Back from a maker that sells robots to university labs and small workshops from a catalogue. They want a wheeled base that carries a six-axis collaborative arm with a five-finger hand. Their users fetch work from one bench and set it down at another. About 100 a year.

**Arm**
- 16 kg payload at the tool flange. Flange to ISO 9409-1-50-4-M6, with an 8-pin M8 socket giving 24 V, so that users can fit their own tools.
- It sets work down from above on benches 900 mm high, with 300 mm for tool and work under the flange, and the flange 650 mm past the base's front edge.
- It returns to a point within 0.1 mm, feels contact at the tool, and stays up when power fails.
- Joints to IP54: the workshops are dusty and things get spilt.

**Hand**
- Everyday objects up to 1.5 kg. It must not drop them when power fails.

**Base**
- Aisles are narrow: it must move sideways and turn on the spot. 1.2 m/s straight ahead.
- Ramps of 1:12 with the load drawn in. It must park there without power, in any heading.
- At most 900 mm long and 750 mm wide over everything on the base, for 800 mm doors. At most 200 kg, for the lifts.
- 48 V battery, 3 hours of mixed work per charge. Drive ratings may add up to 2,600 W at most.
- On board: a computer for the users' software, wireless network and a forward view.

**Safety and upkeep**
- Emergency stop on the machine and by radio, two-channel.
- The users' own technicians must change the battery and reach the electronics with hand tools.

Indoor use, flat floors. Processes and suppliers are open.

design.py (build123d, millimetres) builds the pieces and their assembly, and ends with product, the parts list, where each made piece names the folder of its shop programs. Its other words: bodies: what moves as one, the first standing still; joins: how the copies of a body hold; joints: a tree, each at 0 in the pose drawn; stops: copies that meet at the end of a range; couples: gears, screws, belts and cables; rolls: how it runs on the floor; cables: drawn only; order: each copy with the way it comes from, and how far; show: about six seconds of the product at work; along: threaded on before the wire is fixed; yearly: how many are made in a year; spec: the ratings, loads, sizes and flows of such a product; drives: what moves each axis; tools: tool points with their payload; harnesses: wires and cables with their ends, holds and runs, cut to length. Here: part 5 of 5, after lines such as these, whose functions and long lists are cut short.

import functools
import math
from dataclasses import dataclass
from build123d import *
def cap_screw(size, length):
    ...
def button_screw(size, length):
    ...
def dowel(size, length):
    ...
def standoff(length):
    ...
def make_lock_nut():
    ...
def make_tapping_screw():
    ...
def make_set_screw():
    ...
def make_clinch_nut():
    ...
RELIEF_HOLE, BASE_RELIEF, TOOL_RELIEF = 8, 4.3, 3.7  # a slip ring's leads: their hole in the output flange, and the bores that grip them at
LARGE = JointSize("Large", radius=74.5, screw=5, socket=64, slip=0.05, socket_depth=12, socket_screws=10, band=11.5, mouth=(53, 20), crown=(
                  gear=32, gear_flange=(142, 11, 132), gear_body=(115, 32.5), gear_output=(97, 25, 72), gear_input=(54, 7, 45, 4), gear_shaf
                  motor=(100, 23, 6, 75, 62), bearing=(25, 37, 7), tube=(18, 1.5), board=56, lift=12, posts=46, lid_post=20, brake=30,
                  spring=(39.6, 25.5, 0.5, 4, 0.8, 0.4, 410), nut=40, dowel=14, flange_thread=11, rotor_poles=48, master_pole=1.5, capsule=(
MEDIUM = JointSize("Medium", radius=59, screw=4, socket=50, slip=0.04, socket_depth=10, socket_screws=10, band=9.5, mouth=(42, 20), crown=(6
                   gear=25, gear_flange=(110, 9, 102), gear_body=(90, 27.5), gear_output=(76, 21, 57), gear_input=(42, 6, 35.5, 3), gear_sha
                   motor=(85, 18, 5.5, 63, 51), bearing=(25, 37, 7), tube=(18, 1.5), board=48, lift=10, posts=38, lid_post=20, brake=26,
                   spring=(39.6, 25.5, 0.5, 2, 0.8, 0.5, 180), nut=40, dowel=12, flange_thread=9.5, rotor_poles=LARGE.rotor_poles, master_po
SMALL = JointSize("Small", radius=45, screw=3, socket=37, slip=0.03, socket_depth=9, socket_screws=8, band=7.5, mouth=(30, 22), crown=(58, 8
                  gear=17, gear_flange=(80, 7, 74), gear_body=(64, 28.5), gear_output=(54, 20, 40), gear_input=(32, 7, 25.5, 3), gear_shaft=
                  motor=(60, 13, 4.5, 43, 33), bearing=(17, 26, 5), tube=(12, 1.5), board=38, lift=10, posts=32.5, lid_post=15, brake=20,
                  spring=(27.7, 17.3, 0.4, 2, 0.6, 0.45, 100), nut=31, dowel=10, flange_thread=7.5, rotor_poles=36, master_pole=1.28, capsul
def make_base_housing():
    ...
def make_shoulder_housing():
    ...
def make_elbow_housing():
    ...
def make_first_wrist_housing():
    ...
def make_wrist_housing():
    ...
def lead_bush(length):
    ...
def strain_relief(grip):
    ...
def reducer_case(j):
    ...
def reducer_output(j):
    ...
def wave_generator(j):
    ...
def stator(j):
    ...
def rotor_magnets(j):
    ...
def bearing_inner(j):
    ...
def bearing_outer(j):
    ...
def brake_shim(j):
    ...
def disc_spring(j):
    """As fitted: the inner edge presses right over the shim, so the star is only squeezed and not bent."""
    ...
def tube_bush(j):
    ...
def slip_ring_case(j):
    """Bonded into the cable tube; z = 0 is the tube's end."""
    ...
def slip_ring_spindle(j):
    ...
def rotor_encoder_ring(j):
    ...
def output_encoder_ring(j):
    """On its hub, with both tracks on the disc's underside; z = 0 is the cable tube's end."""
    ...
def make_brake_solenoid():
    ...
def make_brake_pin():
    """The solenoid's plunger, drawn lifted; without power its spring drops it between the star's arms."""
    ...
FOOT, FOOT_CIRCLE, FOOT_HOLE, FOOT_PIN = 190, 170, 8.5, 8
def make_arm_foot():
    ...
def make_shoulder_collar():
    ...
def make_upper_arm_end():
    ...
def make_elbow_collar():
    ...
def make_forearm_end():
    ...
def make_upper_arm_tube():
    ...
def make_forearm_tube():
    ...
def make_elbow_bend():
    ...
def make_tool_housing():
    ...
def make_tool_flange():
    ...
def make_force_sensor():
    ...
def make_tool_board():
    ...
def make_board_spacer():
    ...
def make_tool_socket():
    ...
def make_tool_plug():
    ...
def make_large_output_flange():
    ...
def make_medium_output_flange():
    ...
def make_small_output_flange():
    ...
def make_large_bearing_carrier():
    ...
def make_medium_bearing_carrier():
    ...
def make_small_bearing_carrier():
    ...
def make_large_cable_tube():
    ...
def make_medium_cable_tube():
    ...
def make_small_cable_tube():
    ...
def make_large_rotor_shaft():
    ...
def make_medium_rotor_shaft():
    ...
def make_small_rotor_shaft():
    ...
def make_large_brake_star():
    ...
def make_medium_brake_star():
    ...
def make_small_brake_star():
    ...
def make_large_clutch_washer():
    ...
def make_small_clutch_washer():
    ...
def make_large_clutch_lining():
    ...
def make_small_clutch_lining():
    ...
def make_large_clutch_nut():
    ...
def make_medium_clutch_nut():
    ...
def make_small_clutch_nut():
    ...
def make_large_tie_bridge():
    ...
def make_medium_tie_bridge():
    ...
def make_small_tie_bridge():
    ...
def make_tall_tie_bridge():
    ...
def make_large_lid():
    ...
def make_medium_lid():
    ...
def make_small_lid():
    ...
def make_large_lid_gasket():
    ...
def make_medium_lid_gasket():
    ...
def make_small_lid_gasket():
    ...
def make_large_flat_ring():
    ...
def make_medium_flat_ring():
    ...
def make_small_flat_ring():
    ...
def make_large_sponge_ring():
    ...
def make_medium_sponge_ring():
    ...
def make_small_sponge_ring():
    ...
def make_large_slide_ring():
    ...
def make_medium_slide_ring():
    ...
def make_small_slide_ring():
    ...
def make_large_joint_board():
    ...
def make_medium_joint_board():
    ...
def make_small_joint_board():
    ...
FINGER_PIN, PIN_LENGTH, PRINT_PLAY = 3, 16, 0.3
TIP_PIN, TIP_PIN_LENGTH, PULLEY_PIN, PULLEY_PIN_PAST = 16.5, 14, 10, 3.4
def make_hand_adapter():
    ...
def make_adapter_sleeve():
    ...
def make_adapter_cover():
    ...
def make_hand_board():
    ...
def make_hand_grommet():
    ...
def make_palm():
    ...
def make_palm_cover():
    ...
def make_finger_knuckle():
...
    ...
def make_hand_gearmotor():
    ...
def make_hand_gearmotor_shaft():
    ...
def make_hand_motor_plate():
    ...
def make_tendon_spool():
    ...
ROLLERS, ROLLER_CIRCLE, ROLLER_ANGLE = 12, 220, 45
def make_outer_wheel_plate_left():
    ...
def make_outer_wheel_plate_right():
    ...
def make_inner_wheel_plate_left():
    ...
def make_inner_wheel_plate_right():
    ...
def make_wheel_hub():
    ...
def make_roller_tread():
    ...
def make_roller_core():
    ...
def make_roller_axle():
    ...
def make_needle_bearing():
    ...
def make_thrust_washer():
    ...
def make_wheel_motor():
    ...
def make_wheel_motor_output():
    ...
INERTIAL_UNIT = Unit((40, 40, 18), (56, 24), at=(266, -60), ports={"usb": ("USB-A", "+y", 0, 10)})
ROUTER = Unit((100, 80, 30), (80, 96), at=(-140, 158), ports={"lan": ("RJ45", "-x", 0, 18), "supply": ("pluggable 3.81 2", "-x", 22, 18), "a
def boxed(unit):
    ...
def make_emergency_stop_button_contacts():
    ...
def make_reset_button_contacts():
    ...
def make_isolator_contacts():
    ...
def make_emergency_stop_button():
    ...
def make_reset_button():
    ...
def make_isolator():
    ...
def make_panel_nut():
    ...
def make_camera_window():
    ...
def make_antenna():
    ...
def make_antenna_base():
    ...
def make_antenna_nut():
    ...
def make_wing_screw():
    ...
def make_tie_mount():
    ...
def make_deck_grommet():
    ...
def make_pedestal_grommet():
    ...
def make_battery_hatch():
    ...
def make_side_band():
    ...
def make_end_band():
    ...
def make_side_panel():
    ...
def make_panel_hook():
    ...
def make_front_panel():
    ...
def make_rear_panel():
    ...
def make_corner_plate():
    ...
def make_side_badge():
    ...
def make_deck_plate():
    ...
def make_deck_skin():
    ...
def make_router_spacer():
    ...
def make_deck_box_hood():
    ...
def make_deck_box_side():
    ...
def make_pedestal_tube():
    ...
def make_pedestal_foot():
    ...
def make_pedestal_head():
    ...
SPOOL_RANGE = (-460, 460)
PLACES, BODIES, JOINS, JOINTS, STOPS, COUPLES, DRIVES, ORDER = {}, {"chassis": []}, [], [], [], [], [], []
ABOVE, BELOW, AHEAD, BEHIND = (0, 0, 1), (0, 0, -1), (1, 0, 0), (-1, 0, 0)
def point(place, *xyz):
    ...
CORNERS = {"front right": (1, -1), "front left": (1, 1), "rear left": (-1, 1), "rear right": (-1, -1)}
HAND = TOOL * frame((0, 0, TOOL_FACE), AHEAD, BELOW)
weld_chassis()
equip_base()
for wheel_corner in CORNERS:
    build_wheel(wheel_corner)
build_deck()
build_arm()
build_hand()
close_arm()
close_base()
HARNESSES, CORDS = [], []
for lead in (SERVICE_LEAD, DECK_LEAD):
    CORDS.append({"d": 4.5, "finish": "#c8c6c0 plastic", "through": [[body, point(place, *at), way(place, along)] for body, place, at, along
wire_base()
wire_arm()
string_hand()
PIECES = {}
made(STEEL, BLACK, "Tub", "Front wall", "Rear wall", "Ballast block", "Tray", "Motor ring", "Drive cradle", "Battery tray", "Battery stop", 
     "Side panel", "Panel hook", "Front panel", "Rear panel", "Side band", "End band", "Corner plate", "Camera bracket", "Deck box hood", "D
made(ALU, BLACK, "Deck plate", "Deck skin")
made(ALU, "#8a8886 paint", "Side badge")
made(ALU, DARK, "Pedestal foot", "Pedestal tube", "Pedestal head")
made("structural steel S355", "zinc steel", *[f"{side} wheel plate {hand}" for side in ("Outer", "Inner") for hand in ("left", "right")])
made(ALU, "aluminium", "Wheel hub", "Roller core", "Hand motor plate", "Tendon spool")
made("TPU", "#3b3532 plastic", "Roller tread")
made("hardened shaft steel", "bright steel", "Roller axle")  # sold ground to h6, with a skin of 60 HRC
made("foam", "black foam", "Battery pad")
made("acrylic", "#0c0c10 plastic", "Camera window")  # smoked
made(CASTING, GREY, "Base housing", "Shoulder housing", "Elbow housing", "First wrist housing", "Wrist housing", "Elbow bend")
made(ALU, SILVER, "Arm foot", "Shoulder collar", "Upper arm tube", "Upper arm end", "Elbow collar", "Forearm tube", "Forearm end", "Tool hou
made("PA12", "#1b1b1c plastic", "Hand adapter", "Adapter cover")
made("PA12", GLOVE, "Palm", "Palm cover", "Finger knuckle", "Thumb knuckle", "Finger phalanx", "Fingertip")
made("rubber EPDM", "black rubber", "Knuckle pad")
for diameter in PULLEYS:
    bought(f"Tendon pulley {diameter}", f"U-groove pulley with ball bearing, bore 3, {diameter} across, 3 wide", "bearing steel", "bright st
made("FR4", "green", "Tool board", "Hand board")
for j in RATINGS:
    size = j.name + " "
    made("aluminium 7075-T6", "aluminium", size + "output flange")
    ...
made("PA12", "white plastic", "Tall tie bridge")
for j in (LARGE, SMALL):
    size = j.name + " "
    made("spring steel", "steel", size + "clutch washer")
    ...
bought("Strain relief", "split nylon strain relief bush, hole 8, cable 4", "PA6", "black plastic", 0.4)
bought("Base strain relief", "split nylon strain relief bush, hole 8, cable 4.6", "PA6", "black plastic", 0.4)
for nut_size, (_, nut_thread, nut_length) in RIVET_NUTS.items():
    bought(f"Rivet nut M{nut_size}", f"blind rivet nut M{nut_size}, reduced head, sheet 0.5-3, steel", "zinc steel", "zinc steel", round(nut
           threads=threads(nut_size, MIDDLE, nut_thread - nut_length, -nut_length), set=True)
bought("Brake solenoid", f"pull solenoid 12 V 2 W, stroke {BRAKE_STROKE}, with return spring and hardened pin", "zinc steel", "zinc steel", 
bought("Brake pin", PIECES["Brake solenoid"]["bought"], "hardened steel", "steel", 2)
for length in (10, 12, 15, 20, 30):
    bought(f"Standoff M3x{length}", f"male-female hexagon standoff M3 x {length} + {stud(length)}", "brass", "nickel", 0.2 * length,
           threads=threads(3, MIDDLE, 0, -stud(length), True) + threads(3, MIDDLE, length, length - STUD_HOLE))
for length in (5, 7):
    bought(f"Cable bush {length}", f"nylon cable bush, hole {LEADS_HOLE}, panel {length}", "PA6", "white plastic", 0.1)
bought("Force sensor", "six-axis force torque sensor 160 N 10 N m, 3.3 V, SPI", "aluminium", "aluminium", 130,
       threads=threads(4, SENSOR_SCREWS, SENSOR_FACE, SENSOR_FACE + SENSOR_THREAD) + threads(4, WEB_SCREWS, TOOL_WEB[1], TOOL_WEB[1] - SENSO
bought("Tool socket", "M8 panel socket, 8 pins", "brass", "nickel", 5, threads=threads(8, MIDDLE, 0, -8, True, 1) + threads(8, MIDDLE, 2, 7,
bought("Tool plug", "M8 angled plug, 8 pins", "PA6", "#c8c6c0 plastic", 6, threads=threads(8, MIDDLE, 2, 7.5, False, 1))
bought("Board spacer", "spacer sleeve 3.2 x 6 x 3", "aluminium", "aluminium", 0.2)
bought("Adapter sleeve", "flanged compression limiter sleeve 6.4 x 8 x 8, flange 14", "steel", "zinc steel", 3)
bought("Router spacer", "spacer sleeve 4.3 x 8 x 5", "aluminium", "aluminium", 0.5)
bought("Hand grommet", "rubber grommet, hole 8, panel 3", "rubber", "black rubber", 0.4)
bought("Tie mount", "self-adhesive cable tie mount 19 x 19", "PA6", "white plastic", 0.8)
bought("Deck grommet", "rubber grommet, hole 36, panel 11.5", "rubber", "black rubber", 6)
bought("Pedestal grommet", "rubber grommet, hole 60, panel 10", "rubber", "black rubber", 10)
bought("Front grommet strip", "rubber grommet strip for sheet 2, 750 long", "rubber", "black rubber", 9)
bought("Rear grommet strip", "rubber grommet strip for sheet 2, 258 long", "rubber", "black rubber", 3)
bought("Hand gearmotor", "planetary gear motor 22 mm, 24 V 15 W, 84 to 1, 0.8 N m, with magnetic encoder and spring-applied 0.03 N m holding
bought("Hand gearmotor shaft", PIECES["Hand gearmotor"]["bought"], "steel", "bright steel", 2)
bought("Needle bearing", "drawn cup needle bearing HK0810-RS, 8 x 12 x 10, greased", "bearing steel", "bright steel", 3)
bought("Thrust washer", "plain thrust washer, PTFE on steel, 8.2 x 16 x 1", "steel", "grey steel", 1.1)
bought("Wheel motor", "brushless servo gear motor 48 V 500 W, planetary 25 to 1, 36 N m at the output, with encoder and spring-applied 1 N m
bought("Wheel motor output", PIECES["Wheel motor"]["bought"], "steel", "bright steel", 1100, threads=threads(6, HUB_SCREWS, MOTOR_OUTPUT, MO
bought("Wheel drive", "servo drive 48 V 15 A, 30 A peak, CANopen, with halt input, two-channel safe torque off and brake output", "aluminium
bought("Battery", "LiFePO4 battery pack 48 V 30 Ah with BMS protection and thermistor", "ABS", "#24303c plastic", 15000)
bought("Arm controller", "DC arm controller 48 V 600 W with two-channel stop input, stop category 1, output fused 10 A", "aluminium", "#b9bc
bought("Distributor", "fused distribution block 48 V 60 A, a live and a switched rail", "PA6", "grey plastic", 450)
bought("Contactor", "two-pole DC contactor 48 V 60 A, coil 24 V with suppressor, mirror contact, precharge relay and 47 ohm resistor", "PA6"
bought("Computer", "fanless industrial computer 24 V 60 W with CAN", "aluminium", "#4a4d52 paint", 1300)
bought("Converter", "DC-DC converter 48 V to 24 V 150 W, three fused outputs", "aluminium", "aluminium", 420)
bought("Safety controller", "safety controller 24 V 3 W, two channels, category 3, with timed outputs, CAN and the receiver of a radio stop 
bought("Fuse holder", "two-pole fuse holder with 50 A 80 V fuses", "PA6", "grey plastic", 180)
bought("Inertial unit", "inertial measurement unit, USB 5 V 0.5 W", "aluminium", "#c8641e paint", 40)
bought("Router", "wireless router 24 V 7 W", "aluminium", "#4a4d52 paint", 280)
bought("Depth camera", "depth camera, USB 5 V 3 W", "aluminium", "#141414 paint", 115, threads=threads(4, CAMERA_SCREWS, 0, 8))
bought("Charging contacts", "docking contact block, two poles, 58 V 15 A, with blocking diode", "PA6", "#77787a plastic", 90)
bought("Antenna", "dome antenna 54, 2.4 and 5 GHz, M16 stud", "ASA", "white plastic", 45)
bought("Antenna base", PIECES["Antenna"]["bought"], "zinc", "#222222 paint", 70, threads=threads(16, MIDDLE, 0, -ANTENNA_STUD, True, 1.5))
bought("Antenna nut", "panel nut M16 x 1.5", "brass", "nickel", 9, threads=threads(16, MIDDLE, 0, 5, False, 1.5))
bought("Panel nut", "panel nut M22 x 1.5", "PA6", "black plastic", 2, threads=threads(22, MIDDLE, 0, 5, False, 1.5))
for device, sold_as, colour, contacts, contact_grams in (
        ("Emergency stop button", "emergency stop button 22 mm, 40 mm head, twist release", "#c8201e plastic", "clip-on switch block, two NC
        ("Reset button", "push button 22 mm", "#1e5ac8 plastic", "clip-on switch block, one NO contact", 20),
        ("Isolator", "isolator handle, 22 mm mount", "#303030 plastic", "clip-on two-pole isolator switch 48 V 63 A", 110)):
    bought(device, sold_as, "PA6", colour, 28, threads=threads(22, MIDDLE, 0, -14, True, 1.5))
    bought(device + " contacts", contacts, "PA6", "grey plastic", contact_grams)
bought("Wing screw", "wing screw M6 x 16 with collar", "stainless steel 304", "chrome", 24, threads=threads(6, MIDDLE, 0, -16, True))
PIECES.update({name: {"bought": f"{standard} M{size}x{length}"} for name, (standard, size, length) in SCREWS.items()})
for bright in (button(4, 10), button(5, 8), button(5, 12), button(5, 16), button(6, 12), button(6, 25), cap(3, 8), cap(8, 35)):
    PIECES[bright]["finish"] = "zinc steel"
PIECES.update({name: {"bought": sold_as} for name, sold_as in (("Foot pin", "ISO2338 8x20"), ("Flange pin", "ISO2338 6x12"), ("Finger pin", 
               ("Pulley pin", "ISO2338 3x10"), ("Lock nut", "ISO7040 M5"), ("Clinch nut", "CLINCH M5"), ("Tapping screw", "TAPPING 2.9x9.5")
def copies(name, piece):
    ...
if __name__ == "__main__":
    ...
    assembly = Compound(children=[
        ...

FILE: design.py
        *copies("Inertial unit", boxed(INERTIAL_UNIT)),  # Inertial unit
        *copies("Tie mount", make_tie_mount()),  # Tie mount
        *copies("End band", make_end_band()),  # End band
        *copies("Button screw M5x14", button_screw(5, 14)),  # Button screw M5x14
        *copies("Side band", make_side_band()),  # Side band
        *copies("Front panel", make_front_panel()),  # Front panel
        *copies("Clinch nut", make_clinch_nut()),  # Clinch nut
        *copies("Camera window", make_camera_window()),  # Camera window
        *copies("Lock nut", make_lock_nut()),  # Lock nut
        *copies("Corner plate", make_corner_plate()),  # Corner plate
        *copies("Button screw M5x16", button_screw(5, 16)),  # Button screw M5x16
        *copies("Button screw M5x8", button_screw(5, 8)),  # Button screw M5x8
        *copies("Rear panel", make_rear_panel()),  # Rear panel
        *copies("Emergency stop button", make_emergency_stop_button()),  # Emergency stop button
        *copies("Reset button", make_reset_button()),  # Reset button
        *copies("Isolator", make_isolator()),  # Isolator
        *copies("Panel nut", make_panel_nut()),  # Panel nut
        *copies("Emergency stop button contacts", make_emergency_stop_button_contacts()),  # Emergency stop button contacts
        *copies("Reset button contacts", make_reset_button_contacts()),  # Reset button contacts
        *copies("Isolator contacts", make_isolator_contacts()),  # Isolator contacts
        *copies("Wheel motor", make_wheel_motor()),  # Wheel motor
        *copies("Wheel motor output", make_wheel_motor_output()),  # Wheel motor output
        *copies("Cap screw M8x22, thread lock", cap_screw(8, 22)),  # Cap screw M8x22, thread lock
        *copies("Wheel hub", make_wheel_hub()),  # Wheel hub
        *copies("Outer wheel plate left", make_outer_wheel_plate_left()),  # Outer wheel plate left
        *copies("Button screw M5x12, thread lock", button_screw(5, 12)),  # Button screw M5x12, thread lock
        *copies("Inner wheel plate left", make_inner_wheel_plate_left()),  # Inner wheel plate left
        *copies("Roller core", make_roller_core()),  # Roller core
        *copies("Roller tread", make_roller_tread()),  # Roller tread
        *copies("Needle bearing", make_needle_bearing()),  # Needle bearing
        *copies("Thrust washer", make_thrust_washer()),  # Thrust washer
        *copies("Roller axle", make_roller_axle()),  # Roller axle
        *copies("Button screw M6x25, thread lock", button_screw(6, 25)),  # Button screw M6x25, thread lock
        *copies("Outer wheel plate right", make_outer_wheel_plate_right()),  # Outer wheel plate right
        *copies("Inner wheel plate right", make_inner_wheel_plate_right()),  # Inner wheel plate right
        *copies("Pedestal foot", make_pedestal_foot()),  # Pedestal foot
        *copies("Pedestal tube", make_pedestal_tube()),  # Pedestal tube
        *copies("Pedestal head", make_pedestal_head()),  # Pedestal head
        *copies("Foot pin", dowel(FOOT_PIN, 20)),  # Foot pin
        *copies("Deck plate", make_deck_plate()),  # Deck plate
        *copies("Deck skin", make_deck_skin()),  # Deck skin
        *copies("Pedestal grommet", make_pedestal_grommet()),  # Pedestal grommet
        *copies("Cap screw M8x25", cap_screw(8, 25)),  # Cap screw M8x25
        *copies("Antenna base", make_antenna_base()),  # Antenna base
        *copies("Antenna", make_antenna()),  # Antenna
        *copies("Antenna nut", make_antenna_nut()),  # Antenna nut
        *copies("Deck grommet", make_deck_grommet()),  # Deck grommet
        *copies("Router spacer", make_router_spacer()),  # Router spacer
        *copies("Router", boxed(ROUTER)),  # Router
        *copies("Cap screw M4x16, thread lock", cap_screw(4, 16)),  # Cap screw M4x16, thread lock
        *copies("Button screw M6x12", button_screw(6, 12)),  # Button screw M6x12
        *copies("Arm foot", make_arm_foot()),  # Arm foot
        *copies("Cap screw M8x35", cap_screw(8, 35)),  # Cap screw M8x35
        *copies("Base housing", make_base_housing()),  # Base housing
        *copies("Large motor stator", stator(LARGE)),  # Large motor stator
        *copies("Large reducer circular spline", reducer_case(LARGE)),  # Large reducer circular spline
        *copies("Large reducer flexspline output", reducer_output(LARGE)),  # Large reducer flexspline output
        *copies("Large reducer wave generator", wave_generator(LARGE)),  # Large reducer wave generator
        *copies("Large rotor shaft", make_large_rotor_shaft()),  # Large rotor shaft
        *copies("Large motor rotor", rotor_magnets(LARGE)),  # Large motor rotor
        *copies("Cap screw M4x30, thread lock", cap_screw(4, 30)),  # Cap screw M4x30, thread lock
        *copies("Cap screw M5x20, thread lock", cap_screw(5, 20)),  # Cap screw M5x20, thread lock
        *copies("Large output flange", make_large_output_flange()),  # Large output flange
        *copies("Cap screw M5x12, thread lock", cap_screw(5, 12)),  # Cap screw M5x12, thread lock
        *copies("Large cable tube", make_large_cable_tube()),  # Large cable tube
        *copies("Large bearing carrier", make_large_bearing_carrier()),  # Large bearing carrier
        *copies("Cap screw M3x12, thread lock", cap_screw(3, 12)),  # Cap screw M3x12, thread lock
        *copies("Cable bush 7", lead_bush(7)),  # Cable bush 7
        *copies("Large rotor bearing outer ring", bearing_outer(LARGE)),  # Large rotor bearing outer ring
        *copies("Large rotor bearing inner ring", bearing_inner(LARGE)),  # Large rotor bearing inner ring
        *copies("Large brake shim", brake_shim(LARGE)),  # Large brake shim
        *copies("Large brake star", make_large_brake_star()),  # Large brake star
        *copies("Large disc spring", disc_spring(LARGE)),  # Large disc spring
        *copies("Large clutch washer", make_large_clutch_washer()),  # Large clutch washer
        *copies("Large clutch lining", make_large_clutch_lining()),  # Large clutch lining
        *copies("Large clutch nut", make_large_clutch_nut()),  # Large clutch nut
        *copies("Large tube bush", tube_bush(LARGE)),  # Large tube bush
        *copies("Large tie bridge", make_large_tie_bridge()),  # Large tie bridge
        *copies("Large socket pin", dowel(LARGE.screw, LARGE.dowel)),  # Large socket pin
        *copies("Standoff M3x12", standoff(12)),  # Standoff M3x12
        *copies("Large rotor encoder ring", rotor_encoder_ring(LARGE)),  # Large rotor encoder ring
        *copies("Brake solenoid", make_brake_solenoid()),  # Brake solenoid
        *copies("Brake pin", make_brake_pin()),  # Brake pin
        *copies("Cap screw M2.5x10, thread lock", cap_screw(2.5, 10)),  # Cap screw M2.5x10, thread lock
        *copies("Standoff M3x10", standoff(10)),  # Standoff M3x10
        *copies("Large joint board", make_large_joint_board()),  # Large joint board
        *copies("Large output encoder ring", output_encoder_ring(LARGE)),  # Large output encoder ring
        *copies("Standoff M3x20", standoff(20)),  # Standoff M3x20
        *copies("Large slide ring", make_large_slide_ring()),  # Large slide ring
        *copies("Large slip ring case", slip_ring_case(LARGE)),  # Large slip ring case
        *copies("Large slip ring spindle", slip_ring_spindle(LARGE)),  # Large slip ring spindle
        *copies("Button screw M5x14, thread lock", button_screw(5, 14)),  # Button screw M5x14, thread lock
        *copies("Large sponge ring", make_large_sponge_ring()),  # Large sponge ring
        *copies("Large flat ring", make_large_flat_ring()),  # Large flat ring
        *copies("Shoulder housing", make_shoulder_housing()),  # Shoulder housing
        *copies("Shoulder collar", make_shoulder_collar()),  # Shoulder collar
        *copies("Upper arm tube", make_upper_arm_tube()),  # Upper arm tube
        *copies("Upper arm end", make_upper_arm_end()),  # Upper arm end
        *copies("Elbow housing", make_elbow_housing()),  # Elbow housing
        *copies("Medium motor stator", stator(MEDIUM)),  # Medium motor stator
        *copies("Medium reducer circular spline", reducer_case(MEDIUM)),  # Medium reducer circular spline
        *copies("Medium reducer flexspline output", reducer_output(MEDIUM)),  # Medium reducer flexspline output
        *copies("Medium reducer wave generator", wave_generator(MEDIUM)),  # Medium reducer wave generator
        *copies("Medium rotor shaft", make_medium_rotor_shaft()),  # Medium rotor shaft
        *copies("Medium motor rotor", rotor_magnets(MEDIUM)),  # Medium motor rotor
        *copies("Cap screw M3x20, thread lock", cap_screw(3, 20)),  # Cap screw M3x20, thread lock
        *copies("Medium output flange", make_medium_output_flange()),  # Medium output flange
        *copies("Cap screw M4x10, thread lock", cap_screw(4, 10)),  # Cap screw M4x10, thread lock
        *copies("Medium cable tube", make_medium_cable_tube()),  # Medium cable tube
        *copies("Medium bearing carrier", make_medium_bearing_carrier()),  # Medium bearing carrier
        *copies("Medium rotor bearing outer ring", bearing_outer(MEDIUM)),  # Medium rotor bearing outer ring
        *copies("Medium rotor bearing inner ring", bearing_inner(MEDIUM)),  # Medium rotor bearing inner ring
        *copies("Cap screw M3x25, thread lock", cap_screw(3, 25)),  # Cap screw M3x25, thread lock
        *copies("Medium brake star", make_medium_brake_star()),  # Medium brake star
        *copies("Medium disc spring", disc_spring(MEDIUM)),  # Medium disc spring
        *copies("Medium clutch nut", make_medium_clutch_nut()),  # Medium clutch nut
        *copies("Medium joint board", make_medium_joint_board()),  # Medium joint board
        *copies("Medium tie bridge", make_medium_tie_bridge()),  # Medium tie bridge
        *copies("Medium socket pin", dowel(MEDIUM.screw, MEDIUM.dowel)),  # Medium socket pin
        *copies("Button screw M4x12, thread lock", button_screw(4, 12)),  # Button screw M4x12, thread lock
        *copies("Medium sponge ring", make_medium_sponge_ring()),  # Medium sponge ring
        *copies("Medium flat ring", make_medium_flat_ring()),  # Medium flat ring
        *copies("Elbow bend", make_elbow_bend()),  # Elbow bend
        *copies("Medium slide ring", make_medium_slide_ring()),  # Medium slide ring
        *copies("Elbow collar", make_elbow_collar()),  # Elbow collar
        *copies("Forearm tube", make_forearm_tube()),  # Forearm tube
        *copies("Forearm end", make_forearm_end()),  # Forearm end
        *copies("First wrist housing", make_first_wrist_housing()),  # First wrist housing
        *copies("Small motor stator", stator(SMALL)),  # Small motor stator
        *copies("Small reducer circular spline", reducer_case(SMALL)),  # Small reducer circular spline
        *copies("Small reducer flexspline output", reducer_output(SMALL)),  # Small reducer flexspline output
        *copies("Small reducer wave generator", wave_generator(SMALL)),  # Small reducer wave generator
        *copies("Small rotor shaft", make_small_rotor_shaft()),  # Small rotor shaft
        *copies("Small motor rotor", rotor_magnets(SMALL)),  # Small motor rotor
        *copies("Small output flange", make_small_output_flange()),  # Small output flange
        *copies("Cap screw M3x8, thread lock", cap_screw(3, 8)),  # Cap screw M3x8, thread lock
        *copies("Small cable tube", make_small_cable_tube()),  # Small cable tube
        *copies("Small bearing carrier", make_small_bearing_carrier()),  # Small bearing carrier
        *copies("Cap screw M3x10, thread lock", cap_screw(3, 10)),  # Cap screw M3x10, thread lock
        *copies("Cable bush 5", lead_bush(5)),  # Cable bush 5
        *copies("Small rotor bearing outer ring", bearing_outer(SMALL)),  # Small rotor bearing outer ring
        *copies("Small rotor bearing inner ring", bearing_inner(SMALL)),  # Small rotor bearing inner ring
        *copies("Small brake shim", brake_shim(SMALL)),  # Small brake shim
        *copies("Small brake star", make_small_brake_star()),  # Small brake star
        *copies("Small disc spring", disc_spring(SMALL)),  # Small disc spring
        *copies("Small clutch washer", make_small_clutch_washer()),  # Small clutch washer
        *copies("Small clutch lining", make_small_clutch_lining()),  # Small clutch lining
        *copies("Small clutch nut", make_small_clutch_nut()),  # Small clutch nut
        *copies("Small tube bush", tube_bush(SMALL)),  # Small tube bush
        *copies("Small tie bridge", make_small_tie_bridge()),  # Small tie bridge
        *copies("Tall tie bridge", make_tall_tie_bridge()),  # Tall tie bridge
        *copies("Small socket pin", dowel(SMALL.screw, SMALL.dowel)),  # Small socket pin
        *copies("Strain relief", strain_relief(TOOL_RELIEF)),  # Strain relief
        *copies("Base strain relief", strain_relief(BASE_RELIEF)),  # Base strain relief
        *copies("Small rotor encoder ring", rotor_encoder_ring(SMALL)),  # Small rotor encoder ring
        *copies("Small joint board", make_small_joint_board()),  # Small joint board
        *copies("Small output encoder ring", output_encoder_ring(SMALL)),  # Small output encoder ring
        *copies("Standoff M3x30", standoff(30)),  # Standoff M3x30
        *copies("Small slip ring case", slip_ring_case(SMALL)),  # Small slip ring case
        *copies("Small slip ring spindle", slip_ring_spindle(SMALL)),  # Small slip ring spindle
        *copies("Button screw M3x10, thread lock", button_screw(3, 10)),  # Button screw M3x10, thread lock
        *copies("Small sponge ring", make_small_sponge_ring()),  # Small sponge ring
        *copies("Small flat ring", make_small_flat_ring()),  # Small flat ring
        *copies("Wrist housing", make_wrist_housing()),  # Wrist housing
        *copies("Standoff M3x15", standoff(15)),  # Standoff M3x15
        *copies("Small slide ring", make_small_slide_ring()),  # Small slide ring
        *copies("Tool housing", make_tool_housing()),  # Tool housing
        *copies("Force sensor", make_force_sensor()),  # Force sensor
        *copies("Tool flange", make_tool_flange()),  # Tool flange
        *copies("Flange pin", dowel(6, 12)),  # Flange pin
        *copies("Tool socket", make_tool_socket()),  # Tool socket
        *copies("Board spacer", make_board_spacer()),  # Board spacer
        *copies("Tool board", make_tool_board()),  # Tool board
        *copies("Palm", make_palm()),  # Palm
        *copies("Hand gearmotor", make_hand_gearmotor()),  # Hand gearmotor
        *copies("Hand gearmotor shaft", make_hand_gearmotor_shaft()),  # Hand gearmotor shaft
        *copies("Hand motor plate", make_hand_motor_plate()),  # Hand motor plate
        *copies("Cap screw M2.5x6, thread lock", cap_screw(2.5, 6)),  # Cap screw M2.5x6, thread lock
        *copies("Tendon spool", make_tendon_spool()),  # Tendon spool
        *copies("Set screw, thread lock", make_set_screw()),  # Set screw, thread lock
        *copies("Finger pin", dowel(FINGER_PIN, PIN_LENGTH)),  # Finger pin
        *copies("Tendon pulley 12", tendon_pulley(12)),  # Tendon pulley 12
        *copies("Tendon pulley 10", tendon_pulley(10)),  # Tendon pulley 10
        *copies("Tendon pulley 8", tendon_pulley(8)),  # Tendon pulley 8
        *copies("Pulley pin", dowel(FINGER_PIN, PULLEY_PIN)),  # Pulley pin
        *copies("Thumb knuckle", make_thumb_knuckle()),  # Thumb knuckle
        *copies("Knuckle pad", make_knuckle_pad()),  # Knuckle pad
        *copies("Finger knuckle", make_finger_knuckle()),  # Finger knuckle
        *copies("Finger phalanx", make_finger_phalanx()),  # Finger phalanx
        *copies("Fingertip", make_fingertip()),  # Fingertip
        *copies("Fingertip pin", dowel(FINGER_PIN, TIP_PIN_LENGTH)),  # Fingertip pin
        *copies("Hand adapter", make_hand_adapter()),  # Hand adapter
        *copies("Adapter sleeve", make_adapter_sleeve()),  # Adapter sleeve
        *copies("Cap screw M6x18", cap_screw(6, 18)),  # Cap screw M6x18
        *copies("Hand grommet", make_hand_grommet()),  # Hand grommet
        *copies("Hand board", make_hand_board()),  # Hand board
        *copies("Tapping screw", make_tapping_screw()),  # Tapping screw
        *copies("Palm cover", make_palm_cover()),  # Palm cover
        *copies("Tool plug", make_tool_plug()),  # Tool plug
        *copies("Adapter cover", make_adapter_cover()),  # Adapter cover
        *copies("Large lid", make_large_lid()),  # Large lid
        *copies("Large lid gasket", make_large_lid_gasket()),  # Large lid gasket
        *copies("Medium lid", make_medium_lid()),  # Medium lid
        *copies("Medium lid gasket", make_medium_lid_gasket()),  # Medium lid gasket
        *copies("Small lid", make_small_lid()),  # Small lid
        *copies("Small lid gasket", make_small_lid_gasket()),  # Small lid gasket

        *copies("Deck box hood", make_deck_box_hood()),  # Deck box hood
        *copies("Deck box side", make_deck_box_side()),  # Deck box side
        *copies("Battery hatch", make_battery_hatch()),  # Battery hatch
        *copies("Side panel", make_side_panel()),  # Side panel
        *copies("Panel hook", make_panel_hook()),  # Panel hook
        *copies("Side badge", make_side_badge()),  # Side badge
        *copies("Wing screw", make_wing_screw()),  # Wing screw
    ])

product = {
    "name": "Mobile manipulator robot: mecanum base, six-axis collaborative arm and five-finger hand",
    "yearly": 100,
    "pieces": PIECES, "bodies": BODIES, "joins": JOINS, "joints": JOINTS, "stops": STOPS, "couples": COUPLES, "drives": DRIVES, "order": ORDER,
    # 48 V live: battery 30 Ah, 50 A fuses on AWG10 silicone (51 A), isolator, distributor; it feeds the converter (3.5 A) and the arm controller (12 A),
    # and takes the charge (15 A).
    # 48 V switched: through the contactor, precharged, to four wheel drives (11 A each, 30 A peak). The current limits hold the battery's sum to 45 A.
    # 24 V: converter, 6 A, to computer, router and safety controller. 5 V: the computer's USB ports, to camera and inertial unit.
    # Wheel motors, brakes and encoders: each on its wheel drive, by the harnesses Wheel motor and Wheel encoder. The CAN harnesses chain the drives
    # from the safety controller to the computer, and carry the halt line and both channels of safe torque off.
    # Arm: 48 V, 9 A (fused 10 A) and a twisted RS-485 pair go from board to board by the Arm cable, the Bus and the Slip ring harnesses; a 5 A fuse on
    # the elbow's board guards the thinner wires beyond it. The arm controller holds the arm to 430 W, and to 585 W for seconds: a joint gives its full torque
    # or its full speed, not both. Each joint board drives its motor (harness Motor), lifts its brake pin from its own 12 V (harness Brake)
    # and carries the chips that read both encoder rings, on its own 5 V.
    # Tool board: 3.3 V and SPI for the force sensor; 24 V, 1 A and RS-485 through the M8 socket to the hand board, which drives the hand's motor
    # and lifts its brake (harness Hand motor).
    # Stop button and radio stop: two channels to the safety controller. It halts the wheels at 1 m/s2, then takes their torque off and drops the
    # contactor, whose mirror contact it reads back; the arm controller brakes the arm by its motors and then cuts its bus.
    # Arm zone: two channels each way. The arm controller works out the arm's overhang from its joints' angles and torques, and closes DRAWN_IN
    # only in the travel zone; without it the safety controller takes the wheels' torque off above 0.2 m/s. While ROLLING, the arm can't leave
    # the zone, and stands still if it is outside, so the reactions of arm and wheels never add up there.
    # Without power all brakes close. The wheels' give 25 N m each and hold it on its slopes, also cornerwise, where the rollers of two wheels
    # run free; from 1.5 m/s they stop it within 0.6 m, or 1 m down a 1:12 ramp. The hand's holds 2.5 N m at the spool.
    "harnesses": HARNESSES, "cables": CORDS,
    # Stretched level ahead with 16 kg it has 149 N m in reserve over the front axle: more than the 76 and 86 that the shoulder's peak and its brake
    # add, and than the 88 of a halt at 1 m/s2. It takes 12.7 J to throw it over there, and 0.2 m/s are 4 J.
    # Travel zone: up to 4 kg in any pose, 16 kg with the flange within 300 of the base axis and under 1400. There it bears at least 498 N at the floor, more
    # than the leading wheels' brakes give, and takes slopes of 10 degrees, or 15 empty. Outside the zone it works on level floors.
    # The payload is the flange's; the hand's fingers hold about 2 kg.
    "tools": [{"on": "Tool flange-1", "at": point(HAND), "payload_kg": 16}],
    "rolls": {"along": list(AHEAD), "wheels": [[f"{corner} wheel", *[f"Roller tread-{n * ROLLERS + k + 1}" for k in range(ROLLERS)]] for n, corner in enumerate(CORNERS)]},
    "show": [{"move": {"roll": 350, "grip": SPOOL_RANGE[0], "shoulder": -20, "elbow": 10, "wrist 1": -10}, "seconds": 1.4},
             {"move": {"shoulder": 22, "elbow": -25, "wrist 1": -3}, "seconds": 1},
             {"move": {"grip": SPOOL_RANGE[1]}, "seconds": 1.3},
             {"move": {"base": 60, "shoulder": -35, "elbow": -15, "wrist 1": -50, "wrist 2": -60, "wrist 3": 90}, "seconds": 1.5},
             {"move": {"roll": 0, "base": 0, "shoulder": 0, "elbow": 0, "wrist 1": 0, "wrist 2": 0, "wrist 3": 0, "grip": 0}, "seconds": 1.6}],
    # 155 kg were budgeted: base 110, arm 33, the rest about 12. The pieces add up to about 185. Watts: the sum of the drives' ratings; the hours are at a mean of 400 W.
    "spec": {"grams": 185000, "volts": 48, "watts": 2600, "run_hours": 3},
}
